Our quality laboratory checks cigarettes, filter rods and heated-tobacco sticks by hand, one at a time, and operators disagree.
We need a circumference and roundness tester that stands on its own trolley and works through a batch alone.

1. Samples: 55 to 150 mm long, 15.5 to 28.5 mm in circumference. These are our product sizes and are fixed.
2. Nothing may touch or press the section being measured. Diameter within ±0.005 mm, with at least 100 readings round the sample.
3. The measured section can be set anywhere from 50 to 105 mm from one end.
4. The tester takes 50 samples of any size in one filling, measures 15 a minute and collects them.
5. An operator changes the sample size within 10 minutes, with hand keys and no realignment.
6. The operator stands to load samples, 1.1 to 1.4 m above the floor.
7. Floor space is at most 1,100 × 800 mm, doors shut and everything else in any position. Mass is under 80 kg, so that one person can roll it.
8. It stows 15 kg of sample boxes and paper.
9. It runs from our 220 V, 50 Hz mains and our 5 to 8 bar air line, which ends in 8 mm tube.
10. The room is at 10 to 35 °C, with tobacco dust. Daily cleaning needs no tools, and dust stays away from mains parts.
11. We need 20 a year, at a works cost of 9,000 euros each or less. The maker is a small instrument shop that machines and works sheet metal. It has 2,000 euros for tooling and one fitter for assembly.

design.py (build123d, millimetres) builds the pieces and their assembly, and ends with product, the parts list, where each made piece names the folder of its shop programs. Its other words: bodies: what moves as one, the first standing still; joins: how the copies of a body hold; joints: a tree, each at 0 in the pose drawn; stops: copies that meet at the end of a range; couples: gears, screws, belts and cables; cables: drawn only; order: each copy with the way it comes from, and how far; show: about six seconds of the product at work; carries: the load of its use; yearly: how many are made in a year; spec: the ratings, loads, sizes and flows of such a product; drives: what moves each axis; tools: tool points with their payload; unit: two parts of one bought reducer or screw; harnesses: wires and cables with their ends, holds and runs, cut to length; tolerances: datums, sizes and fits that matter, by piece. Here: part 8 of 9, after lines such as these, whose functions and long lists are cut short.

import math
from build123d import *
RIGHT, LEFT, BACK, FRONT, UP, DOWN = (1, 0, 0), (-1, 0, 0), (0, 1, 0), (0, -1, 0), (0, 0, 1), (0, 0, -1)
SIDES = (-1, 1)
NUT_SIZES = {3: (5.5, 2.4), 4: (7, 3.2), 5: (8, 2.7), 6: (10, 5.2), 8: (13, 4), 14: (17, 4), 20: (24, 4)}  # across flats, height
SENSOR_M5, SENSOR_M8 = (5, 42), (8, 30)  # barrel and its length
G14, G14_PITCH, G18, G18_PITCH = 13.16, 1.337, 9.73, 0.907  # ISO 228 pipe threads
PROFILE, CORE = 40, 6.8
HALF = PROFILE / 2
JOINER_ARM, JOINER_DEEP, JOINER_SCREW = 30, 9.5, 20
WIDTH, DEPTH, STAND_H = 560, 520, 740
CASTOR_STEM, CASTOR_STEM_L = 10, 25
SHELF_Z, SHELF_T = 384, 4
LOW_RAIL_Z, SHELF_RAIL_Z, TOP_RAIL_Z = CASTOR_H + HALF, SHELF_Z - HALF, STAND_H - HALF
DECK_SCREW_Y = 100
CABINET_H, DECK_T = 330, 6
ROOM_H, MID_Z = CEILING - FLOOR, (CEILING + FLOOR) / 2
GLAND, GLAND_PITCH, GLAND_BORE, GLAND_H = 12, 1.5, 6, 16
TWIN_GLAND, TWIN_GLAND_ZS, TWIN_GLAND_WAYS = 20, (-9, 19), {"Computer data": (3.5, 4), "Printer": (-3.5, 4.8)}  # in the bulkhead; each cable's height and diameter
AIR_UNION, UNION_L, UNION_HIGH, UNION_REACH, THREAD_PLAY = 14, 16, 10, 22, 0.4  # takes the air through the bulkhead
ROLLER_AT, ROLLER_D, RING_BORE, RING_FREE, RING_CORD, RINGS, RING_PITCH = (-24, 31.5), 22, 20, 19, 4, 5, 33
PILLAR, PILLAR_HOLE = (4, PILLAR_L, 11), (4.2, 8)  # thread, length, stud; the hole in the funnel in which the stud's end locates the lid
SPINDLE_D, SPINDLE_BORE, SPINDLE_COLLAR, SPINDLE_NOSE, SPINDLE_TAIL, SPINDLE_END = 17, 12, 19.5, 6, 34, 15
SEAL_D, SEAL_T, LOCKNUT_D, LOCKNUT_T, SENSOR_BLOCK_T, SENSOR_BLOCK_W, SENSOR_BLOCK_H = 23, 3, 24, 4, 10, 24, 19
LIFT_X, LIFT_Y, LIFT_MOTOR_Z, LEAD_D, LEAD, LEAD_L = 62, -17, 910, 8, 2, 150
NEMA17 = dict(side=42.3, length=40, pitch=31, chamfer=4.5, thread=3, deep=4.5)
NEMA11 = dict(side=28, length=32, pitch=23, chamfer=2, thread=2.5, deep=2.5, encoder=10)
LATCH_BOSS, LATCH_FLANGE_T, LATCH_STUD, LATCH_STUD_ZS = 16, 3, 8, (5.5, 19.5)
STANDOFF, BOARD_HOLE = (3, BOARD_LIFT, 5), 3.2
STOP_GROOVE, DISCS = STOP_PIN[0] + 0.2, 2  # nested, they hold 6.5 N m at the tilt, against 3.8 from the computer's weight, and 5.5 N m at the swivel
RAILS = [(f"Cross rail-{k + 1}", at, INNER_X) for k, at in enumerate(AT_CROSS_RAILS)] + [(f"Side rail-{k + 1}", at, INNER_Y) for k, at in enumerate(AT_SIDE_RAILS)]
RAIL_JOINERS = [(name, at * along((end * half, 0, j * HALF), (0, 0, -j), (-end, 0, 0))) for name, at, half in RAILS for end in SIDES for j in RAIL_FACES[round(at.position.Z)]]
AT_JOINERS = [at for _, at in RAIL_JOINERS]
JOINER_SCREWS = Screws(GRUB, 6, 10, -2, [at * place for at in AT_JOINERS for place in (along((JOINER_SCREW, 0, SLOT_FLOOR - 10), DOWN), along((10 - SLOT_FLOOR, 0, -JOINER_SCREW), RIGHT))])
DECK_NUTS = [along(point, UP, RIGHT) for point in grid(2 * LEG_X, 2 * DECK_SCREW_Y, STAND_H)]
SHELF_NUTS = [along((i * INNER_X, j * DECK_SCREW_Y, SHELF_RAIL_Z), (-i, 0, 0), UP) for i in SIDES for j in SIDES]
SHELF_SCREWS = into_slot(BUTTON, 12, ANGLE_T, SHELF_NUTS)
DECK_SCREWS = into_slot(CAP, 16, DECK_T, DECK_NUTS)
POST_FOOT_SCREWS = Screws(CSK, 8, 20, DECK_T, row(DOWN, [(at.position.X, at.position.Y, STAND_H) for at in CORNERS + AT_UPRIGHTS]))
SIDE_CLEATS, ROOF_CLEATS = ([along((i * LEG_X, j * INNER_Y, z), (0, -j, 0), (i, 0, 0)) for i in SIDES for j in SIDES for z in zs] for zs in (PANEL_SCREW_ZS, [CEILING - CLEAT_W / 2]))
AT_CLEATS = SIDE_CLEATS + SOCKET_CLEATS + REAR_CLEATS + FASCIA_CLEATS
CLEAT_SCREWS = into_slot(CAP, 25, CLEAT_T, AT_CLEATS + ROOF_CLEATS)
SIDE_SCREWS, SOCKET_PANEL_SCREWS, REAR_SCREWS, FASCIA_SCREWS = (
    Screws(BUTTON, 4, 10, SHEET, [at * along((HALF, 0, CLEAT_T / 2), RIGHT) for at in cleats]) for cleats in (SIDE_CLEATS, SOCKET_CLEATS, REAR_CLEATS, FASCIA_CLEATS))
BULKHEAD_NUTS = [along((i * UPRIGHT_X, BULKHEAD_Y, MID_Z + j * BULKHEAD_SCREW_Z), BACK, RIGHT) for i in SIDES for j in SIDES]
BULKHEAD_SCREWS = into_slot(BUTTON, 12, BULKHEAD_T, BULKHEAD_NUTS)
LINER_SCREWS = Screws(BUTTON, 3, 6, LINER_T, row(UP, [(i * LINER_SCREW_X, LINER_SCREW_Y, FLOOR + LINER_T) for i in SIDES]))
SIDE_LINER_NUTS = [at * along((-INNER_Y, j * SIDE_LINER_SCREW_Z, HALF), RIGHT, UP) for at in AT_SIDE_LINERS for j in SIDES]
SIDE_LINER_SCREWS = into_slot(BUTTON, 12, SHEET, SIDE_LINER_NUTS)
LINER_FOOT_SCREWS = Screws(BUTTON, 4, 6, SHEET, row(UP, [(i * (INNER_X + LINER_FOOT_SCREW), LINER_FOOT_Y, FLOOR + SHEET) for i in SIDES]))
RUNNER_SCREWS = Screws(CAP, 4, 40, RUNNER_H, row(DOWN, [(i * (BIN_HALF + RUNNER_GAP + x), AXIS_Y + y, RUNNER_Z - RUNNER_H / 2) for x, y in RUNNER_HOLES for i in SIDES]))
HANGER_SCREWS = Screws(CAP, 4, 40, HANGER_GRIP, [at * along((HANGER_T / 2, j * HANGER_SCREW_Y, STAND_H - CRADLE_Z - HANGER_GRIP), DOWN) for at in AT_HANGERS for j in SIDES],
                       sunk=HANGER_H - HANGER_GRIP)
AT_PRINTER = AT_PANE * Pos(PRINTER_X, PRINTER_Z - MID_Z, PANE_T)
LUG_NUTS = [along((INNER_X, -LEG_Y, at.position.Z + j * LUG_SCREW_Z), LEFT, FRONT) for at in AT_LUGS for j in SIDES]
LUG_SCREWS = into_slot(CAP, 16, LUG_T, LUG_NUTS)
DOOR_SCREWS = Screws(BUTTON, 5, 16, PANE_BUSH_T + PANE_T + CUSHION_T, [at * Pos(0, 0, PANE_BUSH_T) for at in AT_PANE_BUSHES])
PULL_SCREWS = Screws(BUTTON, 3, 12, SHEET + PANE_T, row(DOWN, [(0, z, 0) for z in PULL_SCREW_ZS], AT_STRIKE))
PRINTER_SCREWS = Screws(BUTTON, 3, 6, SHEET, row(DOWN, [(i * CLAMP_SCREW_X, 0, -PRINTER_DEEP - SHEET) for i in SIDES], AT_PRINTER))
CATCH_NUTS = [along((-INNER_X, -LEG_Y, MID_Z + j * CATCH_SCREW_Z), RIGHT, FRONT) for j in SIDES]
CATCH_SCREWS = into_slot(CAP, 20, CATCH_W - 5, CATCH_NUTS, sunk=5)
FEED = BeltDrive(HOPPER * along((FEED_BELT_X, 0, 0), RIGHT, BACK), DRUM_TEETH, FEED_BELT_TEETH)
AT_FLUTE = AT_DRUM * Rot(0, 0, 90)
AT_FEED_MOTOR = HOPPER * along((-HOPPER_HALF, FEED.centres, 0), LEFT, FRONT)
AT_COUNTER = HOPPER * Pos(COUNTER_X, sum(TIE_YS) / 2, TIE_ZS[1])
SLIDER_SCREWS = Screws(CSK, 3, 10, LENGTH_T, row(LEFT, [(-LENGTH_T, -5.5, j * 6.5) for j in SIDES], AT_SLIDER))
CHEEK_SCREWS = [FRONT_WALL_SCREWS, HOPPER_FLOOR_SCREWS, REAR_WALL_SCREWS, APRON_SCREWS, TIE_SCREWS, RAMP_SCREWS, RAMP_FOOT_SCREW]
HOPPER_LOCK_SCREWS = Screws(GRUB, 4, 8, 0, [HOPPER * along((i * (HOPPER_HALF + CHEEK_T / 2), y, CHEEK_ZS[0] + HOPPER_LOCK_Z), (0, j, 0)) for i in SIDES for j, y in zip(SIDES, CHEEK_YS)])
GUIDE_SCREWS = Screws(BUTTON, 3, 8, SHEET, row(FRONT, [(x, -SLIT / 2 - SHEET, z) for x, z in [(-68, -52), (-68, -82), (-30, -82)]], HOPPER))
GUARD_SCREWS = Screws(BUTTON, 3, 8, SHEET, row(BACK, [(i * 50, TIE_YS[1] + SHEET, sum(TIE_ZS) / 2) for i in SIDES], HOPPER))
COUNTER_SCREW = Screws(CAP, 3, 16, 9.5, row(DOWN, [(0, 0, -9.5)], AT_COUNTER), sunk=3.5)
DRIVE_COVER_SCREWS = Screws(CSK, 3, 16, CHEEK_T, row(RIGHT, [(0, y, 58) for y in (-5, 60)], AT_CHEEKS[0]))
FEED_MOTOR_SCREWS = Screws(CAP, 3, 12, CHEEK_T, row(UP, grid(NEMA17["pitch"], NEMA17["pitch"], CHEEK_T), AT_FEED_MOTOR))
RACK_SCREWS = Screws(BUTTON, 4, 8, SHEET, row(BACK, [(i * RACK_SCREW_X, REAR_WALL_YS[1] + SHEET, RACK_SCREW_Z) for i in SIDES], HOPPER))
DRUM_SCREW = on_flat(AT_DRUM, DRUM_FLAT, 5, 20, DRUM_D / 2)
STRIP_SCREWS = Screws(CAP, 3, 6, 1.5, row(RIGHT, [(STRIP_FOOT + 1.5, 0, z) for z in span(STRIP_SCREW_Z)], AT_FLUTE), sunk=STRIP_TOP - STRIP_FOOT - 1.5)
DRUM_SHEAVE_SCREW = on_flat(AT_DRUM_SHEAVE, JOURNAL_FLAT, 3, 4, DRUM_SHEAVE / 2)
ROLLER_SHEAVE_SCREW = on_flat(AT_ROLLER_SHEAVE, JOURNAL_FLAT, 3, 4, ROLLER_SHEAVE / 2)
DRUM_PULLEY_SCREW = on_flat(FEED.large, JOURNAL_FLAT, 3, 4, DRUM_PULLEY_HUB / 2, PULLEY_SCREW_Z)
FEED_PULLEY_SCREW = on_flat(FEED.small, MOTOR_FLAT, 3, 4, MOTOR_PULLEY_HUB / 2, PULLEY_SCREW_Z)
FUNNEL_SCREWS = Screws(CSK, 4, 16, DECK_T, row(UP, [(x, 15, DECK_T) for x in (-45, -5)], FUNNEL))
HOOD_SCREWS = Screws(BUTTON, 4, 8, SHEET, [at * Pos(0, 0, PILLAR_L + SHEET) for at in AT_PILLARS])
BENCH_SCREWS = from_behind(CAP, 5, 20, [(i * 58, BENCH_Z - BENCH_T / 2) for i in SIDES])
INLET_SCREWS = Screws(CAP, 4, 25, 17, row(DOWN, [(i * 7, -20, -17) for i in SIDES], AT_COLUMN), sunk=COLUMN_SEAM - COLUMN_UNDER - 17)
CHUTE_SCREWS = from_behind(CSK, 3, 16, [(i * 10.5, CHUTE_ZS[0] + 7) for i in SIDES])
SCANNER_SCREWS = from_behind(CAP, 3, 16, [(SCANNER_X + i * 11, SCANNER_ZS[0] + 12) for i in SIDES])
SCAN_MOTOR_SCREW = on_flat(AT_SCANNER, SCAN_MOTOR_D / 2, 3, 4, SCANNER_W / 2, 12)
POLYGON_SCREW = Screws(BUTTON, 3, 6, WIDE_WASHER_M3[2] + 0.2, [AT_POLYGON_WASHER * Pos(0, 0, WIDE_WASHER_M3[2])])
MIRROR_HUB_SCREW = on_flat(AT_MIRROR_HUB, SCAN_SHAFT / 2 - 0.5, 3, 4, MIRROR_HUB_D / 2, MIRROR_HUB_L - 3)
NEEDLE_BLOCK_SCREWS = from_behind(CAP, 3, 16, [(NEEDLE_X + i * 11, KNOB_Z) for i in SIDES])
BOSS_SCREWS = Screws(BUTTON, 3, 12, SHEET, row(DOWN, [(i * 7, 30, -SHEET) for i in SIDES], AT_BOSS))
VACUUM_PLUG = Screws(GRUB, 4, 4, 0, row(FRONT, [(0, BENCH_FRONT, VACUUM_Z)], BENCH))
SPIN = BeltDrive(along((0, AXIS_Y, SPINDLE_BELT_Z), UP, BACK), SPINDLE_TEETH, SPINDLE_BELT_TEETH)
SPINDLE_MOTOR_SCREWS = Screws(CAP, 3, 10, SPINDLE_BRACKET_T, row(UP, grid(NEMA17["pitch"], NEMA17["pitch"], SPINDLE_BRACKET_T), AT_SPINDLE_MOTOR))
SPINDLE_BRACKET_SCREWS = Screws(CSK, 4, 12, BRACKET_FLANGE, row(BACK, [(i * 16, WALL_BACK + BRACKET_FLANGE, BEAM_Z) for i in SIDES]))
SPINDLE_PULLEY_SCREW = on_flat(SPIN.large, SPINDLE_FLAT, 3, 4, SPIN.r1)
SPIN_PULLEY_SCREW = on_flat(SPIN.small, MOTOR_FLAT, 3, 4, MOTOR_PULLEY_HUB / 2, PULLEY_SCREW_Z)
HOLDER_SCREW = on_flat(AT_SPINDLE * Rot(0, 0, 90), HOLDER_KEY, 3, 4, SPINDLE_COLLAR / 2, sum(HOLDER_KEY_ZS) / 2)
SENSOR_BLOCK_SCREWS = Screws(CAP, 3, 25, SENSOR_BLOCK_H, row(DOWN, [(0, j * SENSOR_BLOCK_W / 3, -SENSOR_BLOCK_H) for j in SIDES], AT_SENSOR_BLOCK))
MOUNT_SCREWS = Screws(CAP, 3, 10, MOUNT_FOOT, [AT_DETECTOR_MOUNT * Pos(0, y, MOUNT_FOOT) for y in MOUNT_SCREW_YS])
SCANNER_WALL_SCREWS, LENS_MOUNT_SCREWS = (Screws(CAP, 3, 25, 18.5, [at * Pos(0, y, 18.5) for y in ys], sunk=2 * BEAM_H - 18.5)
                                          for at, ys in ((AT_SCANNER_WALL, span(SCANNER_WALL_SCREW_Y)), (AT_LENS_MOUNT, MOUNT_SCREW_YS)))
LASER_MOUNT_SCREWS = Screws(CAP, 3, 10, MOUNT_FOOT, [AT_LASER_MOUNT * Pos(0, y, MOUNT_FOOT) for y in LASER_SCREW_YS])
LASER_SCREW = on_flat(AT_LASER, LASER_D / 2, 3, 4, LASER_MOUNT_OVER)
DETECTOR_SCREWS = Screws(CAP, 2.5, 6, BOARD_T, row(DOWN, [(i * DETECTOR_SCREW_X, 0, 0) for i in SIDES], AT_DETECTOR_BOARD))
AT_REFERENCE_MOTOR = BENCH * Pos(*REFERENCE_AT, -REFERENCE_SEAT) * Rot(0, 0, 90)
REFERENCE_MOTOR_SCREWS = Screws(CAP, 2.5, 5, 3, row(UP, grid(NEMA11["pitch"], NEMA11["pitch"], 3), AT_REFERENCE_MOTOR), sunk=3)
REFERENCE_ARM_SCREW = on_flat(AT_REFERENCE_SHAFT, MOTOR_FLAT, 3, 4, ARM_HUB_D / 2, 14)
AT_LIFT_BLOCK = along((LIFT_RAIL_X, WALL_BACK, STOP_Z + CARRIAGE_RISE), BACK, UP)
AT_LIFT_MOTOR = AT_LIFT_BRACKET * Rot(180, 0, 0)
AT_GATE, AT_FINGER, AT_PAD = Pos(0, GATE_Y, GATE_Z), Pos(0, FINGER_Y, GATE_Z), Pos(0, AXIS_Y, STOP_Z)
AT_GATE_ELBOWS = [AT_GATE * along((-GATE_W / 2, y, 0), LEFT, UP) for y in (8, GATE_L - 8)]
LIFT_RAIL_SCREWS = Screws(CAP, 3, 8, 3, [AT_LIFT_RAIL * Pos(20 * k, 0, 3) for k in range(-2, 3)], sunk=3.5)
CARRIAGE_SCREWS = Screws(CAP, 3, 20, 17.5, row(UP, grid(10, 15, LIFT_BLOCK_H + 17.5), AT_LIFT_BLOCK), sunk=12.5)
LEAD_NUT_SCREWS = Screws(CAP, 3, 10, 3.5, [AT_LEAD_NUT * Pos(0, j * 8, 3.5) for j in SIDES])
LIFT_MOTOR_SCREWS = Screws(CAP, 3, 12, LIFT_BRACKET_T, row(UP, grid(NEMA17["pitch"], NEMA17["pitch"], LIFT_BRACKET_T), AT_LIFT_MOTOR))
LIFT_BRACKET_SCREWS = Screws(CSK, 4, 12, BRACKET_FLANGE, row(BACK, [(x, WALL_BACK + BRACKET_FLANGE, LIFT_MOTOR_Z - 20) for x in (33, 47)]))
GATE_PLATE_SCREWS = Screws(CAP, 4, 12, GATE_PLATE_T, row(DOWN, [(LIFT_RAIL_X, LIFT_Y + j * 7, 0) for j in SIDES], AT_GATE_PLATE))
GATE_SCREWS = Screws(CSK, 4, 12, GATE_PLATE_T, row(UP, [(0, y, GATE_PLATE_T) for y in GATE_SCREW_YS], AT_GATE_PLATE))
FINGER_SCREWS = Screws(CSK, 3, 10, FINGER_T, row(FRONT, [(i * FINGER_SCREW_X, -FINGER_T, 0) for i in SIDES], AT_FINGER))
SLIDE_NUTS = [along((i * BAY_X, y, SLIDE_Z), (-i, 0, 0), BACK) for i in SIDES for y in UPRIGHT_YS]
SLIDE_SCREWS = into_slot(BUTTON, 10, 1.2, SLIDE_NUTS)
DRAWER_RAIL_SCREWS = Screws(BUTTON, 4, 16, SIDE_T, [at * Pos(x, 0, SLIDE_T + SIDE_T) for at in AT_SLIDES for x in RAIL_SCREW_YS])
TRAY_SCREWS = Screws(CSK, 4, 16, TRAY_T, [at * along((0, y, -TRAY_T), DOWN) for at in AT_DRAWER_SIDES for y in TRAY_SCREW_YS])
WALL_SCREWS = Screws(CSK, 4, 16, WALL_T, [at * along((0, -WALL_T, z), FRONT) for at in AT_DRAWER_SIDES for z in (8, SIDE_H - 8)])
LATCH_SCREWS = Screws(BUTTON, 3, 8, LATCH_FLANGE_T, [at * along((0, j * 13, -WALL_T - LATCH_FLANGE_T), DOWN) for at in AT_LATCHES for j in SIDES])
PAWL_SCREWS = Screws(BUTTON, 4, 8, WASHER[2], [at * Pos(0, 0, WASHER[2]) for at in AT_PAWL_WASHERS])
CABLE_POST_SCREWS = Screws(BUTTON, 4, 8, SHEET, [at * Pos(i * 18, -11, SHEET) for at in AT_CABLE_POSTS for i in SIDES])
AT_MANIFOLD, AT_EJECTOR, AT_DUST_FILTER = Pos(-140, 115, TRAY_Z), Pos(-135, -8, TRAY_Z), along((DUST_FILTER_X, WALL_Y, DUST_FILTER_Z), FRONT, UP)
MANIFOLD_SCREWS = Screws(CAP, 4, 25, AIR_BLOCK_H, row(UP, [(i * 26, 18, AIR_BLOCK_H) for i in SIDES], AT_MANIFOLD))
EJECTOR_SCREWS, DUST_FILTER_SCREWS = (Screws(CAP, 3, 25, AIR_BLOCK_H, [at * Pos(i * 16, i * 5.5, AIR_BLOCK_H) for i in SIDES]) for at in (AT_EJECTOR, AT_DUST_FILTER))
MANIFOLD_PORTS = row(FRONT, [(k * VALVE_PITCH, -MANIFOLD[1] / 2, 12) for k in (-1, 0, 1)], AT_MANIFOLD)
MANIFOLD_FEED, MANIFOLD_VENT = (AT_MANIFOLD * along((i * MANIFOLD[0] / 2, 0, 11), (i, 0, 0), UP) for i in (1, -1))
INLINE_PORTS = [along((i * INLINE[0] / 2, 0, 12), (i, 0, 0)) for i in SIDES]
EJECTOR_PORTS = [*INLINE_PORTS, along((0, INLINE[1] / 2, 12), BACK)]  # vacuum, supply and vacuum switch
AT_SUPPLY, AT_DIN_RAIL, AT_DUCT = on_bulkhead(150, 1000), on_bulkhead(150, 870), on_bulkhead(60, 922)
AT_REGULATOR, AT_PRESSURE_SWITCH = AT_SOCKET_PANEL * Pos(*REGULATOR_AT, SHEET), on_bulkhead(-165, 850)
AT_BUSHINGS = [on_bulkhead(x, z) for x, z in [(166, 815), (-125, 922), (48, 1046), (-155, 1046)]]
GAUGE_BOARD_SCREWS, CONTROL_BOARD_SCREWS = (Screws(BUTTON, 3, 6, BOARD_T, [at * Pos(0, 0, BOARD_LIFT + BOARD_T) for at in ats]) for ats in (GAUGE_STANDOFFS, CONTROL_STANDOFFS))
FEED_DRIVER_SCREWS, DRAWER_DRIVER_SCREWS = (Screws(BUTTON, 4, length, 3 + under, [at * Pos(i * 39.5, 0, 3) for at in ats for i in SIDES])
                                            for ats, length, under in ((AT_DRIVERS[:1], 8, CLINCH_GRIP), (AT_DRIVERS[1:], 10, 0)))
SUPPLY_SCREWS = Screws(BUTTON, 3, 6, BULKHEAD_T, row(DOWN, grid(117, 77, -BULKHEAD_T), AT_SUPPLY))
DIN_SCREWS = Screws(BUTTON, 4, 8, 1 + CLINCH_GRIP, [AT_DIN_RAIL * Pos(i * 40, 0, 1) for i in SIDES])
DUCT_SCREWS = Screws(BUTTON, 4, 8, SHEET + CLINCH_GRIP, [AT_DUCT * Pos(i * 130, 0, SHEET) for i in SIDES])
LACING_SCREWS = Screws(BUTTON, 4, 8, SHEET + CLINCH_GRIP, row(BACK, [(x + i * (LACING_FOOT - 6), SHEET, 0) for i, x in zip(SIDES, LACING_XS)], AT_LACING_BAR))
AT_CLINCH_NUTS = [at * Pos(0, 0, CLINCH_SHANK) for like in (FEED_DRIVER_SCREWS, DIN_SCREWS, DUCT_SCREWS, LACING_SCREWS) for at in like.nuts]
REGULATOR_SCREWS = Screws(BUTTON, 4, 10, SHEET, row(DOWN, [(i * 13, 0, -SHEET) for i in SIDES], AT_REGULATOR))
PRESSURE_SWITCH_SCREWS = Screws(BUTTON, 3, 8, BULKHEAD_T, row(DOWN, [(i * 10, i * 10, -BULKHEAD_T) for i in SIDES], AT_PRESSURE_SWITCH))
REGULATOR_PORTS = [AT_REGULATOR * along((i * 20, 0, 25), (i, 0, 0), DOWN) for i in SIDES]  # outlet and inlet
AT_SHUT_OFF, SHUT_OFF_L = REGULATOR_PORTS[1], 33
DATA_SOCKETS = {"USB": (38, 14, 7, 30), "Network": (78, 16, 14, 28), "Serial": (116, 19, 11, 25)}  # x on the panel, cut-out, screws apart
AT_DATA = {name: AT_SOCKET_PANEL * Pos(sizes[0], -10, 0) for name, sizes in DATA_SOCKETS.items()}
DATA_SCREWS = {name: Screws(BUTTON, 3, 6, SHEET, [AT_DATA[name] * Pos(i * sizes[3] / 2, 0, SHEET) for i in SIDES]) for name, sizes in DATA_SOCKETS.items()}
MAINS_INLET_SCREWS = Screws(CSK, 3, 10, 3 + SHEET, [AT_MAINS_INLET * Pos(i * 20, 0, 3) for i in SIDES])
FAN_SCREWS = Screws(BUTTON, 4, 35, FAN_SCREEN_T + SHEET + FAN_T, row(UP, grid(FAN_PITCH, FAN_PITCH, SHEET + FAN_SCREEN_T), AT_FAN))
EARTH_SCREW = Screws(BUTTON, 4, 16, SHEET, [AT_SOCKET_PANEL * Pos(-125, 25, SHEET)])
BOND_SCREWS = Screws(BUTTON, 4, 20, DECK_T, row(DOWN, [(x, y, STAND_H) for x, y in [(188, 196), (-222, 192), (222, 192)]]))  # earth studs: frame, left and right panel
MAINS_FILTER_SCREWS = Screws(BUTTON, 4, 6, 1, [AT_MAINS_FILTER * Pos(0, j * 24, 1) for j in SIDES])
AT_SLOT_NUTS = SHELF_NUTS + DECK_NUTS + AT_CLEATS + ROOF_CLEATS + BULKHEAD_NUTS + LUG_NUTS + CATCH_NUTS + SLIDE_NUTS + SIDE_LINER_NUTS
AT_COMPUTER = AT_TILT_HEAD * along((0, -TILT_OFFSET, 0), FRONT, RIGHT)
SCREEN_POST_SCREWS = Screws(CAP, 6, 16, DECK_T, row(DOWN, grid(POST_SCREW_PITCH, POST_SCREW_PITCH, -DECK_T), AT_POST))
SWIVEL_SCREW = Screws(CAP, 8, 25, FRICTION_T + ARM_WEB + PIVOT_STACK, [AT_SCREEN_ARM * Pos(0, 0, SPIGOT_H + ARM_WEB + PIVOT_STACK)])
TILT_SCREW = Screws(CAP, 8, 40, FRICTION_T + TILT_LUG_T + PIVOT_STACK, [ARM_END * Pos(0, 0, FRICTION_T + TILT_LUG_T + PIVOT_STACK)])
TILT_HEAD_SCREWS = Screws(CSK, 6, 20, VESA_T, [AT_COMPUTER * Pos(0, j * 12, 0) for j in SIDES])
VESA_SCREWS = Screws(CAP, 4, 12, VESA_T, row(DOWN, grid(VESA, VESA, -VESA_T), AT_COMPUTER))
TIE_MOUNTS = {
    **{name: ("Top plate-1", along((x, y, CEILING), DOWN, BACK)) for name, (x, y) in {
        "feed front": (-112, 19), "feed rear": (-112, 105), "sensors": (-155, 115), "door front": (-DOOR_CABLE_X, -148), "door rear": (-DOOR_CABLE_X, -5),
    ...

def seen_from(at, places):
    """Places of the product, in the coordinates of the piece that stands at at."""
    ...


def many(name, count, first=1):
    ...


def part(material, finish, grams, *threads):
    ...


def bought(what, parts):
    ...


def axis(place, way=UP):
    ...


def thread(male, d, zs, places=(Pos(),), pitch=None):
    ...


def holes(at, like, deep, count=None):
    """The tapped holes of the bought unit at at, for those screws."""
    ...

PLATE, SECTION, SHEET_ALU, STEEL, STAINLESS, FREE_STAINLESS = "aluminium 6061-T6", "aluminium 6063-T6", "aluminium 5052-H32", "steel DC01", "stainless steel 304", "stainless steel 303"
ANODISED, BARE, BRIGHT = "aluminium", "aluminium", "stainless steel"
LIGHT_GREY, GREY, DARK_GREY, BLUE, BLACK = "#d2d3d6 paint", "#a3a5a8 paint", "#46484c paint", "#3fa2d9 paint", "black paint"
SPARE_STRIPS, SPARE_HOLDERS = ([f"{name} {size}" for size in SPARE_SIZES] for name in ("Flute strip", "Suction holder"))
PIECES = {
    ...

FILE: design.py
    **bought("ball knob 35 with thread M8, polished", {"Latch knob": part("aluminium", "chrome", 58, thread(False, LATCH_STUD, (LATCH_STUD_ZS[0], LATCH_STUD_ZS[1] + 2)))}),
    **bought("knurled thumb screw M4 x 12", {"Thumbscrew": part(FREE_STAINLESS, BRIGHT, 11, thread(True, 4, (0, -12)))}),
    **bought("knurled knob 36 with stud M6 x 25", {"Cover knob": part("steel", "black plastic", 22, thread(True, 6, (0, -25)))}),
    **{name: {"bought": f"hexagon standoff M{d} x {length}, male and female", **part("brass", "chrome", grams, thread(True, d, (0, -stud)), thread(False, d, (length, length - 2 * d)))}
       for name, (d, length, stud), grams in (("Hood pillar", PILLAR, 21), ("Board standoff", STANDOFF, 2))},
    **bought("stepper motor NEMA 17 x 40, 1.7 A, 0.42 N m", {
        "Stepper motor": part("steel", BLACK, 270, holes(AT_FEED_MOTOR, FEED_MOTOR_SCREWS, NEMA17["deep"])), "Stepper shaft": part("steel", "steel", 9)}),
    **bought("stepper motor NEMA 11 x 32 with index encoder, 0.67 A, 0.06 N m", {
        "Reference motor": part("steel", BLACK, 103, holes(AT_REFERENCE_MOTOR, REFERENCE_MOTOR_SCREWS, NEMA11["deep"])), "Reference shaft": part("steel", "steel", 7)}),
    **bought("lead screw stepper motor NEMA 17 x 40, 1.7 A, Tr8 x 2, 150 long", {
        "Lift motor": part("steel", BLACK, 260, holes(AT_LIFT_MOTOR, LIFT_MOTOR_SCREWS, NEMA17["deep"])), "Lead screw": part("steel", "steel", 68), "Lead nut": part("brass", "brass", 12)}),
    **bought("timing pulley GT2, 16 teeth, bore 5", {"Motor pulley": part("aluminium", ANODISED, 4, holes(FEED.small, FEED_PULLEY_SCREW, 4))}),
    **bought("timing pulley GT2, 40 teeth, bore 8", {"Drum pulley": part("aluminium", ANODISED, 14, holes(FEED.large, DRUM_PULLEY_SCREW, 4))}),
    **bought("timing pulley GT2, 48 teeth, bore 15", {"Spindle pulley": part("aluminium", ANODISED, 13, holes(SPIN.large, SPINDLE_PULLEY_SCREW, 7.8))}),
    **bought("timing belt GT2, 6 wide, endless, 180 long", {"Feed belt": part("rubber", "black rubber", 1.5)}),
    **bought("timing belt GT2, 6 wide, endless, 220 long", {"Spindle belt": part("rubber", "black rubber", 1.8)}),
    **bought("round drive belt 3 mm, endless, 145 long", {"Round belt": part("polyurethane rubber", "green rubber", 1.3)}),
    **bought("miniature profile rail 9 x 110 with block", {
        "Lift rail": part("steel", "steel", 42), "Lift block": part("steel", "steel", 16, holes(AT_LIFT_BLOCK, CARRIAGE_SCREWS, 3))}),
    **bought("twin-rod air cylinder 10 x 20 with two reed switches", {
        "Stop cylinder": part("aluminium", ANODISED, 115, holes(AT_GATE, GATE_SCREWS, 10), thread(False, 5, (0, -5), seen_from(AT_GATE, AT_GATE_ELBOWS))),
        "Stop cylinder rods": part("steel", "steel", 40, holes(AT_FINGER, FINGER_SCREWS, 7))}),
    **bought("shaft seal 17 x 23 x 3 NBR", {"Spindle seal": part("nitrile rubber", "black rubber", 1)}),
    **bought("wave washer 17.2 x 19.8 x 0.3, three waves, 1.6 high when free, 37 N/mm", {"Wave washer": part("spring steel", "steel", 0.2)}),
    **bought("lock nut M15 x 1 with two flats", {"Spindle locknut": part("steel", "blackened steel", 6, thread(False, SPINDLE_END, (0, LOCKNUT_T), pitch=1))}),
    **bought("laser diode module 650 nm, 1 mW, 5 V, 8 x 14", {"Laser": part("brass", "brass", 4)}),
    **bought("brushless motor 22 x 24 with speed control, 24 V 4 W, 3000 rpm", {"Scanner motor": part("steel", "steel", 42), "Scanner shaft": part("steel", "steel", 1.6)}),
    **bought("polygon mirror, 8 facets, 20 x 5, bore 6", {"Polygon mirror": part("aluminium", "chrome", 4)}),
    **bought("front-surface mirror 10 x 10 x 2", {"Folding mirror": part("glass", "chrome", 0.5)}),
    **bought("f-theta scan lens 18, f 35, aspheric", {"Collimator lens": part("glass", "clear", 2.1)}),
    **bought("optical window 18 x 1, coated for 650 nm", {"Scanner window": part("glass", "clear", 0.6)}),
    **bought("plano-convex lens 18, f 30", {"Receiver lens": part("glass", "clear", 2.1)}),
    **bought("inductive sensor M5 x 0.5, 1 mm on all metals, 24 V PNP", {"Home sensor": part(FREE_STAINLESS, BRIGHT, 4, thread(True, 5, (-0.3, -SENSOR_M5[1]), pitch=0.5))}),
    **bought("inductive safety sensor M8 x 1, 24 V", {"Door interlock": part(FREE_STAINLESS, BRIGHT, 10, thread(True, 8, (-0.3, -SENSOR_M8[1]), pitch=1))}),
    **bought("diffuse photoelectric sensor M8 x 1, range 20 mm, 24 V PNP", {"Drop sensor": part(FREE_STAINLESS, BRIGHT, 10, thread(True, 8, (-0.3, -SENSOR_M8[1]), pitch=1))}),
    **bought("miniature photoelectric sensor, 24 V PNP", {"Rod counter": part("ABS", "black plastic", 5, holes(AT_COUNTER, COUNTER_SCREW, 8))}),
    **bought("panel computer with 15 inch touch screen, 24 V 35 W, VESA 100", {
        "Computer": part("aluminium", "#4a4a4c paint", 4300, holes(AT_COMPUTER, VESA_SCREWS, 8)), "Touch screen": part("glass", "#1c1c1d plastic", 500)}),
    **bought("thermal panel printer for 57 mm paper, 24 V 15 W", {"Printer": part("ABS", "#c9cfe0 plastic", 190, holes(AT_PRINTER, PRINTER_SCREWS, 6))}),
    **bought("enclosed power supply 230 V to 24 V 6.5 A 150 W", {
        "Power supply": part("aluminium", ANODISED, 460, holes(AT_SUPPLY, SUPPLY_SCREWS, 4)), "Supply terminals": part("PBT", "black plastic", 20)}),
    **bought("stepper driver 24 V 2.2 A", {"Stepper driver": part("aluminium", BLACK, 100)}),
    **bought("DIN rail 35 x 7.5, 100 long", {"DIN rail": part("steel", "zinc steel", 33)}),
    **bought("rail terminal 2.5 mm2, 800 V 24 A", {"Terminal": part("nylon", "grey plastic", 8)}),
    **bought("earth terminal 2.5 mm2 with rail contact, green and yellow", {"Earth terminal": part("nylon", "#8fb52a plastic", 10)}),
    **bought("snap-on end stop for DIN rail", {"End stop": part("nylon", "grey plastic", 4)}),
    **bought("plug-in bridge for rail terminals, 3 poles, 24 A", {"Terminal bridge": part("copper", "red plastic", 3)}),
    **bought("serrated lock washer M4, DIN 6798 A", {"Serrated washer": part("steel", "zinc steel", 0.1)}),
    **bought("self-adhesive cable tie mount 19 x 19", {"Tie mount": part("nylon", "white plastic", 0.7)}),
    **bought("slotted wire duct 25 x 30, 320 long", {"Wire duct": part("PVC", "grey plastic", 45)}),
    **bought("snap-on cover for duct 25, 320 long", {"Duct cover": part("PVC", "grey plastic", 19)}),
    **bought("nylon snap bushing for a 20 mm hole, bore 17", {"Cable bushing": part("nylon", "black plastic", 1.2)}),
    **bought("nylon snap bushing for a 16 mm hole in 6 mm plate, bore 13", {"Deck bushing": part("nylon", "black plastic", 1.2)}),
    **bought("nylon snap bushing for a 20 mm hole in 6 mm plate, bore 17", {"Post bushing": part("nylon", "black plastic", 1.5)}),
    **bought("nylon snap bushing for a 16 mm hole in 1.5 mm sheet, bore 13", {"Hose bushing": part("nylon", "black plastic", 0.8)}),
    **bought("mains inlet IEC C14 with two-pole switch and fuse T2 A, 250 V", {"Mains inlet": part("nylon", "black plastic", 28)}),
    **bought("mains filter 250 V 3 A", {"Mains filter": part("steel", "zinc steel", 68), "Filter terminals": part("nylon", "black plastic", 1)}),
    **bought("panel socket USB-A", {"USB socket": part("PVC", "black plastic", 10, holes(AT_DATA["USB"], DATA_SCREWS["USB"], 7))}),
    **bought("panel socket RJ45", {"Network socket": part("PVC", "black plastic", 14, holes(AT_DATA["Network"], DATA_SCREWS["Network"], 7))}),
    **bought("panel socket D-sub 9", {"Serial socket": part("PVC", "black plastic", 14, holes(AT_DATA["Serial"], DATA_SCREWS["Serial"], 7))}),
    **bought("axial fan 60 x 25 with brushless motor, 24 V 2 W", {"Fan frame": part("PBT", "black plastic", 40), "Fan rotor": part("PBT", "black plastic", 20)}),
    **bought("fan filter 60 x 60 with slotted screen, fine fibre mat and snap-off cover", {
        "Dust screen": part("ABS", "black plastic", 4), "Filter mat": part("polyester fibre", "white plastic", 0.6), "Filter cover": part("ABS", "black plastic", 13)}),
    **bought("mini ball valve G1/4, male to female, venting, T handle, 15 bar", {
        "Shut-off valve": part("brass", "chrome", 65, thread(True, G14, (0, -9), pitch=G14_PITCH), thread(False, G14, (SHUT_OFF_L, SHUT_OFF_L - 13), pitch=G14_PITCH)),
        "Shut-off handle": part("nylon", "black plastic", 4)}),
    **bought("needle valve M5 for tube 4, elbow, long knob", {"Needle valve": part("brass", "chrome", 16, thread(True, 5, (0, -4)))}),
    **bought("meter-out speed control M5 for tube 4, elbow", {"Speed control": part("PBT", "black plastic", 7, thread(True, 5, (0, -4)))}),
    **bought("push-in bulkhead elbow M14 x 1 for tube 6", {"Air union": part("brass", "chrome", 24, thread(True, AIR_UNION, (0, -UNION_L), pitch=1))}),
    **bought("panel nut M14 x 1", {"Air union nut": part("brass", "chrome", 3.3, thread(False, AIR_UNION, (0, NUT_SIZES[AIR_UNION][1]), pitch=1))}),
    **bought("cable gland M20 x 1.5 with a seal for two cables", {"Twin gland": part("nylon", "grey plastic", 8, thread(True, TWIN_GLAND, (0, TWIN_GLAND_ZS[0]), pitch=GLAND_PITCH))}),
    **bought("gland nut M20 x 1.5", {"Gland nut": part("brass", "chrome", 6, thread(False, TWIN_GLAND, (0, NUT_SIZES[TWIN_GLAND][1]), pitch=GLAND_PITCH))}),
    **bought("push-in fitting G1/4 for tube 8", {"Supply fitting": part("brass", "chrome", 20, thread(True, G14, (0, -8), pitch=G14_PITCH))}),
    **bought("push-in fitting M5 for tube 4", {"Fitting M5": part("brass", "chrome", 5, thread(True, 5, (0, -4)))}),
    **bought("push-in swivel elbow M5 for tube 4", {"Elbow M5": part("PBT", "black plastic", 5, thread(True, 5, (0, -4)))}),
    **bought("push-in swivel elbow G1/8 for tube 6", {"Elbow G18": part("PBT", "black plastic", 12, thread(True, G18, (0, -6), pitch=G18_PITCH))}),
    **bought("push-in swivel elbow G1/4 for tube 6", {"Elbow G14": part("PBT", "black plastic", 20, thread(True, G14, (0, -8), pitch=G14_PITCH))}),
    **bought("filter regulator G1/4 with gauge, 5 um, 0.5 to 8.5 bar", {
        "Filter regulator": part("aluminium", "light grey paint", 240, holes(AT_REGULATOR, REGULATOR_SCREWS, 9), thread(False, G14, (0, -9), seen_from(AT_REGULATOR, REGULATOR_PORTS), G14_PITCH))}),
    **bought("pressure switch 0 to 10 bar, 24 V, push-in 6", {"Pressure switch": part("PBT", "light grey plastic", 45, holes(AT_PRESSURE_SWITCH, PRESSURE_SWITCH_SCREWS, 6))}),
    **bought("valve manifold with one 5/2 and one 3/2 solenoid valve, 24 V 1 W", {
        "Valve manifold": part("aluminium", ANODISED, 170, thread(False, 5, (0, -6), seen_from(AT_MANIFOLD, MANIFOLD_PORTS)),
                               thread(False, G18, (0, -9), seen_from(AT_MANIFOLD, [MANIFOLD_FEED, MANIFOLD_VENT]), G18_PITCH)),
        "Solenoid valve": part("aluminium", "light grey plastic", 45)}),
    **bought("sintered silencer G1/8", {"Silencer": part("bronze", "brass", 8, thread(True, G18, (0, -6), pitch=G18_PITCH))}),
    **bought("vacuum ejector with sensor port, nozzle 0.7, ports M5", {"Vacuum ejector": part("PBT", "black plastic", 25, thread(False, 5, (0, -5), EJECTOR_PORTS))}),
    **bought("vacuum switch M5, -1 to 0 bar, 24 V PNP", {"Vacuum switch": part("PBT", "black plastic", 6, thread(True, 5, (0, -4)))}),

    **bought("vacuum filter 10 um, ports M5", {"Dust filter": part("polycarbonate", "light grey plastic", 22, thread(False, 5, (0, -5), INLINE_PORTS))}),
}


# Order of assembly
def put(way, travel, *names):
    return {"put": list(names), "from": list(way), "travel": travel}


def wind(*names):  # an endless belt is slipped over its wheels
    return {"put": list(names), "in_place": "wound"}


def fasten(*sets, only=slice(None), spare=2, **more):
    """Steps that drive these screws, one for each way that they point."""
    ways = {}
    for like in sets:
        for name, place in zip(like.copies[only], like.places[only]):
            ways.setdefault(tuple(axis(place)), []).append((name, like.length + like.sunk - min(like.grip, 0) + spare))
    return [{**put(way, max(travel for _, travel in found), *(name for name, _ in found)), **more} for way, found in ways.items()]


def aside(name, first, *steps):
    return {"group": name, "steps": [{"put": [first] if isinstance(first, str) else first}, *steps]}


def within(*steps):
    return [name for step in steps for name in (within(*step["steps"]) if "group" in step else step["put"]) if name[0] != "@"]


def slot_nuts(*lists):
    return [f"Slot nut-{k + 1}" for k, nut in enumerate(AT_SLOT_NUTS) if any(nut is other for places in lists for other in places)]


def mounts_on(copy, way):
    """The step that sticks the tie mounts on that side of a piece."""
    return put(way, 10, *[f"Tie mount-{k + 1}" for k, (on, at) in enumerate(TIE_MOUNTS.values()) if on == copy and axis(at) == list(way)])


def bearing(name, *numbers):
    return [f"{name} bearing {ring} ring-{k}" for k in numbers for ring in ("inner", "outer")]


def stud_nuts(first):
    """Washers and nuts for four hanging studs, brought in from the left and from the right."""
    return [{"put": many(name, 2, first + 2 * k), "path": [[0, 0, -40], [70 * i, 0, 0]]} for name in ("Washer M6", "Nut M6") for k, i in enumerate(SIDES)]


def side_liner(k):
    """A liner and its screws come in through the cabinet's open side."""
    out = [60 * SIDES[k], 0, 0]
    return [{"put": [f"Side liner-{k + 1}"], "path": [out]}, {"put": SIDE_LINER_SCREWS.copies[2 * k:2 * k + 2], "path": [[0, 15, 0], out]},
            {"put": [LINER_FOOT_SCREWS.copies[k]], "path": [[0, 0, 10], out]}]


def earthed(panel, number, inward):
    """A panel with its earth stud; the lead goes between the nuts while the panel is held off."""
    return aside(panel.lower(), panel, put(inward, 10, f"Earth stud-{number}"), *[put(inward, 15, nut) for nut in many("Nut M4", 2, 2 * number + 11)])


def rails_at(z):
    """Each rail takes its connectors and nuts from its ends, and slides down the legs."""
    steps = []
    for name, at, _ in RAILS:
        if abs(at.position.Z - z) < 1:
            own = [n for n, (on, _) in enumerate(RAIL_JOINERS) if on == name]
            ends = [put(-Plane(AT_JOINERS[n]).x_dir, JOINER_ARM + 5, f"Slot connector-{n + 1}") for n in own]
            nuts = slot_nuts([nut for nut in SHELF_NUTS + DECK_NUTS if (nut.position - at.position).length < DECK_SCREW_Y + HALF])
            steps += [aside(name.lower(), name, *([put(FRONT, DEPTH, *nuts)] if nuts else []), *ends), put(UP, STAND_H + 2 * PROFILE - z, "@" + name.lower())]
            steps += fasten(JOINER_SCREWS, only=slice(2 * own[0], 2 * own[-1] + 2))
    return steps


TROLLEY = [
    {"put": many("Leg", 4)},
    *rails_at(LOW_RAIL_Z), *rails_at(SHELF_RAIL_Z), put(UP, 50, *many("Shelf angle", 4)), *fasten(SHELF_SCREWS),
    aside("shelf", "Shelf-1", put(DOWN, 10, *many("Shelf stud", 4))), put(UP, STAND_H - SHELF_Z + 20, "@shelf"), *stud_nuts(1), *rails_at(TOP_RAIL_Z),
    *[put(DOWN, CASTOR_STEM_L + 5, *[f"Castor {piece}-{k}" for piece in ("stem", "fork", "pedal", "wheel", "tyre")]) for k in (1, 2, 3, 4)],
]
CRADLE = aside(
    "cradle", "Cradle crossbar-1", put(DOWN, 20, *many("Bin runner", 2)), *fasten(RUNNER_SCREWS), put(LEFT, 25, "Ball plunger-1"), put(RIGHT, 25, "Ball plunger-2"))
HANGERS = [aside(f"hanger {k}", f"Cradle hanger-{k}", put(way, 40, f"Cradle pin-{k}")) for k, way in ((1, LEFT), (2, RIGHT))]
CABINET = aside(
    "cabinet", "Base plate-1",
    put(UP, 20, *many("Front corner post", 2), *many("Rear corner post", 2), "Left upright-1", "Right upright-1"), *fasten(POST_FOOT_SCREWS, only=slice(6)),
    put(DOWN, 10, "Pot magnet-1"), HANGERS[0], put(DOWN, 20, "@hanger 1"), *fasten(HANGER_SCREWS, only=slice(2)), CRADLE, put(RIGHT, 25, "@cradle"),
    HANGERS[1], put(RIGHT, 25, "@hanger 2"), *fasten(HANGER_SCREWS, only=slice(2, 4)),
    put(UP, ROOM_H, *slot_nuts(AT_CLEATS, ROOF_CLEATS, SIDE_LINER_NUTS, LUG_NUTS, CATCH_NUTS, SLIDE_NUTS[::2])),
    put(UP, ROOM_H, *many("Panel cleat", len(AT_CLEATS)), *many("Roof cleat", 4)), *fasten(CLEAT_SCREWS),
    put(UP, ROOM_H, *many("Rear upright", 2)), *fasten(POST_FOOT_SCREWS, only=slice(6, 8)), put(UP, ROOM_H, *slot_nuts(BULKHEAD_NUTS, SLIDE_NUTS[1::2])),
    put(RIGHT, 20, "Slide outer-1", "Slide inner-1"), put(LEFT, 20, "Slide outer-2", "Slide inner-2"), *fasten(SLIDE_SCREWS, spare=40),
    *fasten(BOND_SCREWS), put(UP, 20, *many("Serrated washer", 3, 2)), put(UP, 20, *many("Nut M4", 5, 7)[::2]),
    put(UP, 40, "Mains filter-1", *many("Filter terminals", 2)), *fasten(MAINS_FILTER_SCREWS), mounts_on("Front corner post-1", RIGHT))
GAUGE = aside(
    "gauge", "Gauge bench-1",
    put(UP, 25, *bearing("Spindle", 2)), aside("lantern", "Lantern ring-1", put(UP, 15, "Spindle seal-1"), put(DOWN, 15, "Spindle seal-2")), put(UP, 20, "@lantern"),
    put(UP, 10, *bearing("Spindle", 1)), put(UP, 40, "Spindle-1"), put(DOWN, 20, "Wave washer-1"),
    put(DOWN, 20, "Spindle pulley-1"), put(DOWN, 10, "Spindle locknut-1"), *fasten(SPINDLE_PULLEY_SCREW, VACUUM_PLUG), put(DOWN, 20, "Elbow M5-1"),
    mounts_on("Gauge bench-1", DOWN),
    put(DOWN, 50, "Reference motor-1", "Reference shaft-1"), *fasten(REFERENCE_MOTOR_SCREWS),
    aside("reference arm", "Reference arm-1", put(DOWN, 15, "Small standard-1", "Large standard-1")), put(UP, 20, "@reference arm"), *fasten(REFERENCE_ARM_SCREW),
    aside("collimator", "Scanner wall-1", put(LEFT, 10, "Collimator lens-1"), put(RIGHT, 10, "Scanner window-1")), put(UP, 30, "@collimator"),
    aside("receiver", "Lens mount-1", put(RIGHT, 30, "Receiver lens-1")), put(UP, 30, "@receiver"),
    aside("detector", "Detector mount-1", put(RIGHT, 10, "Detector board-1"), *fasten(DETECTOR_SCREWS)), put(UP, 30, "@detector"),
    aside("laser", "Laser mount-1", put(LEFT, 15, "Laser-1"), *fasten(LASER_SCREW)), put(UP, 30, "@laser"), *fasten(SCANNER_WALL_SCREWS, LENS_MOUNT_SCREWS, MOUNT_SCREWS, LASER_MOUNT_SCREWS),
    aside("mirror", "Mirror post-1", put(UP, 15, "Folding mirror-1")), put(UP, 30, "@mirror"))
POLYGON = aside("polygon", "Mirror hub-1", put(DOWN, 10, "Polygon mirror-1"), put(DOWN, 10, "Polygon washer-1"), *fasten(POLYGON_SCREW))
SCANNER = aside(
    "scanner", "Scanner housing-1",
    put(DOWN, 30, "Scanner motor-1", "Scanner shaft-1"), *fasten(SCAN_MOTOR_SCREW), POLYGON, put(DOWN, 15, "@polygon"), *fasten(MIRROR_HUB_SCREW))
STOP_GATE = aside("finger", "Stop finger-1", put(UP, 10, "Stop pad-1"))
STOP = aside(
    "stop", ["Stop cylinder-1", "Stop cylinder rods-1"],
    STOP_GATE, put(FRONT, 10, "@finger"), *fasten(FINGER_SCREWS), put(LEFT, 10, *many("Speed control", 2)), put(UP, 10, "Cylinder plate-1"), *fasten(GATE_SCREWS),
    put(UP, 10, "Stop carriage-1"), *fasten(GATE_PLATE_SCREWS), put(UP, 15, "Lead nut-1"), *fasten(LEAD_NUT_SCREWS))
TRAY = aside(
    "tray", "Drawer plate-1",
    put(UP, 20, *many("Drawer side", 2)), *fasten(TRAY_SCREWS), put(UP, 10, "Lower lift stop-1"),
    put(UP, 10, *many("Cable post", 2)), *fasten(CABLE_POST_SCREWS), mounts_on("Drawer plate-1", UP),
    put(UP, 10, *many("Board standoff", 6)), put(UP, 30, "Gauge board-1", *many("Stepper driver", 3, 2)), *fasten(GAUGE_BOARD_SCREWS, DRAWER_DRIVER_SCREWS), mounts_on("Stepper driver-2", LEFT),
    aside("valves", ["Valve manifold-1", *many("Solenoid valve", 2)], put(FRONT, 10, *many("Fitting M5", 3)), put(RIGHT, 10, "Elbow G18-1"), put(LEFT, 10, "Silencer-1")),
    put(UP, 40, "@valves"),
    aside("ejector", "Vacuum ejector-1", put(LEFT, 10, "Fitting M5-4"), put(RIGHT, 10, "Fitting M5-5"), put(BACK, 10, "Vacuum switch-1")), put(UP, 60, "@ejector"),
    *fasten(MANIFOLD_SCREWS, EJECTOR_SCREWS))
COLUMN = aside("column", "Guide column-1", put(UP, 35, "Drop tube-1"), put(UP, 10, "Inlet block-1"), *fasten(INLET_SCREWS))
DRAWER = aside(
    "drawer", "Drawer front-1",
    put(FRONT, 20, *many("Bench dowel", 2)), GAUGE, put(FRONT, 30, "@gauge"), *fasten(BENCH_SCREWS),
    put(FRONT, 20, "Exit chute-1"), *fasten(CHUTE_SCREWS),
    SCANNER, put(UP, 80, "@scanner"), *fasten(SCANNER_SCREWS),
    put(BACK, 20, "Lift rail-1", "Lift block-1"), *fasten(LIFT_RAIL_SCREWS, only=slice(3)), *fasten(LIFT_RAIL_SCREWS, only=slice(3, 5), aside={"Lift block-1": [0, 0, -40]}),
    STOP, put(BACK, 70, "@stop"), *fasten(CARRIAGE_SCREWS),
    aside("lift drive", "Lift motor bracket-1", put(UP, LEAD_L + 10, "Lift motor-1", "Lead screw-1"), *fasten(LIFT_MOTOR_SCREWS), put(DOWN, LEAD_L, "Upper lift stop-1")),
    put(UP, 200, "@lift drive"), *fasten(LIFT_BRACKET_SCREWS), put(UP, 90, "Home sensor-2"), {"put": ["Sensor nut M5-2"], "path": [[0, 0, -35], [-20, 0, 0], [0, 80, 0]]},
    put(BACK, 20, "Spindle motor bracket-1"), *fasten(SPINDLE_BRACKET_SCREWS),
    aside("spindle drive", ["Stepper motor-2", "Stepper shaft-2"], put(DOWN, 20, "Motor pulley-2"), *fasten(SPIN_PULLEY_SCREW)), put(UP, 120, "@spindle drive"),
    wind("Spindle belt-1"), *fasten(SPINDLE_MOTOR_SCREWS),
    aside("spindle home", "Sensor block-1", put(LEFT, 40, "Home sensor-1"), put(LEFT, 30, "Sensor nut M5-1")),  # it comes off as set, to change the belt
    {"put": ["@spindle home"], "path": [[0, 0, -25], [0, -60, 0]]}, *fasten(SENSOR_BLOCK_SCREWS),
    aside("needle valve", "Needle block-1", put(FRONT, 10, "Needle valve-1"), put(BACK, 10, "Fitting M5-6")), put(FRONT, 100, "@needle valve"), *fasten(NEEDLE_BLOCK_SCREWS),
    aside("dust filter", "Dust filter-1", put(DOWN, 10, "Elbow M5-2"), put(UP, 10, "Elbow M5-3")), put(FRONT, 20, "@dust filter"), *fasten(DUST_FILTER_SCREWS),
    put(UP, 45, "Suction holder-1"), *fasten(HOLDER_SCREW), put(FRONT, 40, *many("Column pin", 2)),
    *[put(BACK, 35, f"Latch housing-{k}", f"Latch stem-{k}") for k in (1, 2)], *fasten(LATCH_SCREWS), put(FRONT, 20, *many("Latch knob", 2)),
    mounts_on("Drawer front-1", BACK), TRAY, put(DOWN, 60, "@tray"), *fasten(WALL_SCREWS),
    aside("gauge cover", "Gauge cover-1", put(FRONT, 10, "Cover boss-1"), *fasten(BOSS_SCREWS)), put(FRONT, 110, "@gauge cover"), put(FRONT, 30, "Cover knob-1"),
    COLUMN, put(FRONT, 110, "@column"), put(RIGHT, 15, "Thumbscrew-2"))
RAIL_BLOCKS = many("Terminal", 6) + many("Earth terminal", 3) + many("End stop", 2)
GEAR = aside(
    "gear plate", "Bulkhead-1",
    put(FRONT, 10, *many("Clinch nut", len(AT_CLINCH_NUTS))),
    put(BACK, 10, *many("Cable bushing", len(AT_BUSHINGS)), *many("Board standoff", 6, 7)), put(BACK, 20, "Air union-1", "Twin gland-1"), put(FRONT, 20, "Air union nut-1", "Gland nut-1"),
    put(BACK, 70, "Power supply-1", "Supply terminals-1"), put(BACK, 70, "Control board-1", "Stepper driver-1", "DIN rail-1", "Wire duct-1", "Lacing bar-1", "Pressure switch-1"),
    *fasten(SUPPLY_SCREWS, CONTROL_BOARD_SCREWS, FEED_DRIVER_SCREWS, DIN_SCREWS, DUCT_SCREWS, LACING_SCREWS, PRESSURE_SWITCH_SCREWS),
    *[put(BACK, 20, name) for name in RAIL_BLOCKS + many("Terminal bridge", 2)], mounts_on("Bulkhead-1", BACK), mounts_on("Bulkhead-1", FRONT))
SOCKETS = aside(
    "sockets", "Socket panel-1",
    put(BACK, 40, "Mains inlet-1", "Hose bushing-1", "Dust screen-1"),
    aside("regulator", "Filter regulator-1", put(RIGHT, 10, "Elbow G14-1"), put(LEFT, 15, "Shut-off valve-1", "Shut-off handle-1"), put(LEFT, 15, "Supply fitting-1")), put(BACK, 20, "@regulator"),
    put(FRONT, 40, "Fan frame-1", "Fan rotor-1"), put(FRONT, 40, *[f"{name} socket-1" for name in DATA_SOCKETS]),
    *fasten(MAINS_INLET_SCREWS, REGULATOR_SCREWS, FAN_SCREWS, EARTH_SCREW, *DATA_SCREWS.values()), put(FRONT, 20, "Serrated washer-1"), put(FRONT, 40, *many("Nut M3", 2), *many("Nut M4", 5)),
    put(BACK, 20, "Filter mat-1"), put(BACK, 20, "Filter cover-1"))
DOOR = aside(
    "door", "Door pane-1",
    aside("leaf", "Hinge leaf-1", put(DOWN, 20, "Hinge pin-1"), put(UP, 20, "Hinge pin-2"), mounts_on("Hinge leaf-1", BACK)),
    put(BACK, 10, "Pane cushion-1"), put(BACK, 20, "@leaf"), put(FRONT, 10, *many("Pane bush", 3)), *fasten(DOOR_SCREWS),
    put(FRONT, 10, "Door pull-1"), put(BACK, 10, "Door strike-1"), *fasten(PULL_SCREWS),
    put(FRONT, 60, "Printer-1"), put(BACK, 50, "Printer clamp-1"), *fasten(PRINTER_SCREWS),
    put(DOWN, 50, "Hinge washer-1"), put(UP, 50, "Hinge washer-2"), put(DOWN, 50, "Hinge lug-1"), put(UP, 50, "Hinge lug-2"))
ROOF = aside(
    "roof", "Top plate-1",
    put(DOWN, 10, "Roof earth stud-1"), put(DOWN, 20, "Nut M6-9"),
    put(DOWN, 10, *many("Roof stud", 4)), put(UP, 15, *many("Hopper pin", 4), *many("Deck bushing", 2), "Post bushing-1"), *[put(UP, 15, f"Cable gland-{k}", f"Gland plug-{k}") for k in (1, 2)],
    aside("post", "Screen post-1", put(UP, 50, "Stop pin-1")), put(UP, 20, "@post"), *fasten(SCREEN_POST_SCREWS),
    mounts_on("Top plate-1", DOWN), put(DOWN, 10, "Funnel-1"), *fasten(FUNNEL_SCREWS), put(BACK, 25, "Drop sensor-1"), put(BACK, 20, "Sensor nut M8-2"))
FUNNEL_LID = aside("funnel lid", "Funnel lid-1", put(FRONT, 20, *many("Hood pillar", 2)), put(FRONT, 120, "Funnel hood-1"), *fasten(HOOD_SCREWS))
DRUM = aside("drum", "Drum shaft-1", put(RIGHT, 170, "Feed drum-1"), *fasten(DRUM_SCREW), put(axis(AT_FLUTE, RIGHT), 20, "Flute strip-1"), *fasten(STRIP_SCREWS),
             put(RIGHT, 10, *bearing("Feed", 3)))
ROLLER = aside("roller", "Reject roller-1", put(RIGHT, 170, *many("Roller ring", RINGS)), put(RIGHT, 10, *bearing("Feed", 4)))
LENGTH_PLATE = aside("length plate", "Length slider-1", put(LEFT, 10, "Length plate-1"), *fasten(SLIDER_SCREWS))
FEEDER = aside(
    "hopper", "Left cheek-1",
    put(RIGHT, 10, *bearing("Feed", 1)), put(RIGHT, 10, *bearing("Feed", 2)), put(RIGHT, 30, "Stepper motor-1", "Stepper shaft-1"), *fasten(FEED_MOTOR_SCREWS),
    DRUM, put(RIGHT, 40, "@drum"), ROLLER, put(RIGHT, 180, "@roller"),
    aside("ramp", "Turning ramp-1", put(FRONT, 10, "Curved guide-1"), *fasten(GUIDE_SCREWS)), put(RIGHT, 170, "@ramp"),
    aside("guard", "Tie bar-1", put(BACK, 10, "Drum guard-1"), *fasten(GUARD_SCREWS), put(BACK, 30, "Rod counter-1"), *fasten(COUNTER_SCREW)), put(RIGHT, 170, "@guard"),
    aside("hopper back", "Hopper back-1", LENGTH_PLATE, put(FRONT, 10, "@length plate"), put(BACK, 15, "Thumbscrew-1")), put(BACK, 150, "@hopper back"),
    put(RIGHT, 170, "Hopper front-1", "Hopper floor-1", "Hopper apron-1"),
    put(RIGHT, 15, "Right cheek-1"), *fasten(*CHEEK_SCREWS),
    put(LEFT, 30, "Drum sheave-1", "Roller sheave-1"), *fasten(DRUM_SHEAVE_SCREW, ROLLER_SHEAVE_SCREW), wind("Round belt-1"),
    put(LEFT, 25, "Drum pulley-1", "Motor pulley-1"), *fasten(DRUM_PULLEY_SCREW, FEED_PULLEY_SCREW), wind("Feed belt-1"),
    put(LEFT, 30, "Drive cover-1"), *fasten(DRIVE_COVER_SCREWS))
ARM = aside("arm", "Screen arm-1", put(RIGHT, 15, "Stop pin-2"), mounts_on("Screen arm-1", BACK))
COMPUTER = aside(
    "computer", ["Computer-1", "Touch screen-1"],
    aside("tilt head", "Tilt head-1", put(axis(AT_COMPUTER), 10, "Screen plate-1"), *fasten(TILT_HEAD_SCREWS)), put(axis(AT_COMPUTER, DOWN), 10, "@tilt head"), *fasten(VESA_SCREWS))
TILT_STACK, SWIVEL_STACK = ([f"Friction washer-{k + 1}", f"Pivot washer-{k + 1}", *many("Disc spring", DISCS, k * DISCS + 1)] for k in (0, 1))
ORDER = [
    *TROLLEY, CABINET, put(UP, 70, "@cabinet"), *fasten(DECK_SCREWS), put(FRONT, 500, "Bin-1"),
    put(UP, 20, "Floor liner-1"), DRAWER, put(FRONT, 440, "@drawer"), *fasten(DRAWER_RAIL_SCREWS, LINER_SCREWS),
    *[{"put": [f"Latch pawl-{k + 1}"], "path": [[0, 4.1, 0], [-30 * i, 0, 0]]} for k, i in enumerate(SIDES)], put(BACK, 10, *many("Washer M4", 2)), *fasten(PAWL_SCREWS),
    GEAR, put(UP, CABINET_H, "@gear plate"), *fasten(BULKHEAD_SCREWS), put(FRONT, 20, "Fascia-1"), *fasten(FASCIA_SCREWS),
    aside("catch", "Catch bar-1", put(FRONT, 10, *many("Magnet", 2)), put(BACK, 30, "Door interlock-1"), put(BACK, 15, "Sensor nut M8-1")), put(RIGHT, 20, "@catch"), *fasten(CATCH_SCREWS),
    ROOF, put(UP, 100, "@roof"), *stud_nuts(5), FUNNEL_LID, put(FRONT, 120, "@funnel lid"), {"put": ["Thumbscrew-3"], "path": [[0, -20, 0], [0, 0, -25]]},
    DOOR, put(FRONT, 70, "@door"), {"put": LUG_SCREWS.copies, "path": [[-30, 0, 0], [0, 60, 0], [90, 0, 0]]}, *side_liner(0), *side_liner(1),
    FEEDER, put(UP, 30, "@hopper"), *fasten(HOPPER_LOCK_SCREWS),
    put(BACK, 20, "Size rack-1"), *fasten(RACK_SCREWS), *[put(UP, 45, f"{name}-1") for name in SPARE_HOLDERS + SPARE_STRIPS],
    put(UP, 40, "Thrust washer-1"), ARM, put(UP, 40, "@arm"), *[put(UP, 50, name) for name in SWIVEL_STACK], *fasten(SWIVEL_SCREW),
    aside("plug", "Arm plug-1", put(DOWN, 10, "Plug ring-1")), put(UP, 40, "@plug"),
    put(RIGHT, 10, "Friction disc-1"), COMPUTER, put(RIGHT, 15, "@computer"), *[put(RIGHT, 10, name) for name in TILT_STACK], *fasten(TILT_SCREW),
    SOCKETS, put(BACK, 50, "@sockets"), {"put": ["Nut M4-6"], "path": [[0, -20, 0], [0, 0, 40], [0, 60, 0]]},
    *[{"put": [f"Nut M4-{k}"], "path": [[0, 0, 50], [110 * i, 0, 0]]} for k, i in ((8, 1), (10, -1), (12, 1))],
    {"put": ["Nut M6-10"], "path": [[0, 0, -20], [0, 60, 0]]}, put(BACK, 70, "Duct cover-1"),
    earthed("Rear cover-1", 3, FRONT), put(BACK, 20, "@rear cover-1"), *fasten(SOCKET_PANEL_SCREWS, REAR_SCREWS),
    earthed("Side panel-1", 1, RIGHT), put(LEFT, 20, "@side panel-1"), earthed("Side panel-2", 2, LEFT), put(RIGHT, 20, "@side panel-2"),
    *fasten(SIDE_SCREWS), put(LEFT, 20, "Side handle-1"), put(RIGHT, 20, "Side handle-2"),
]
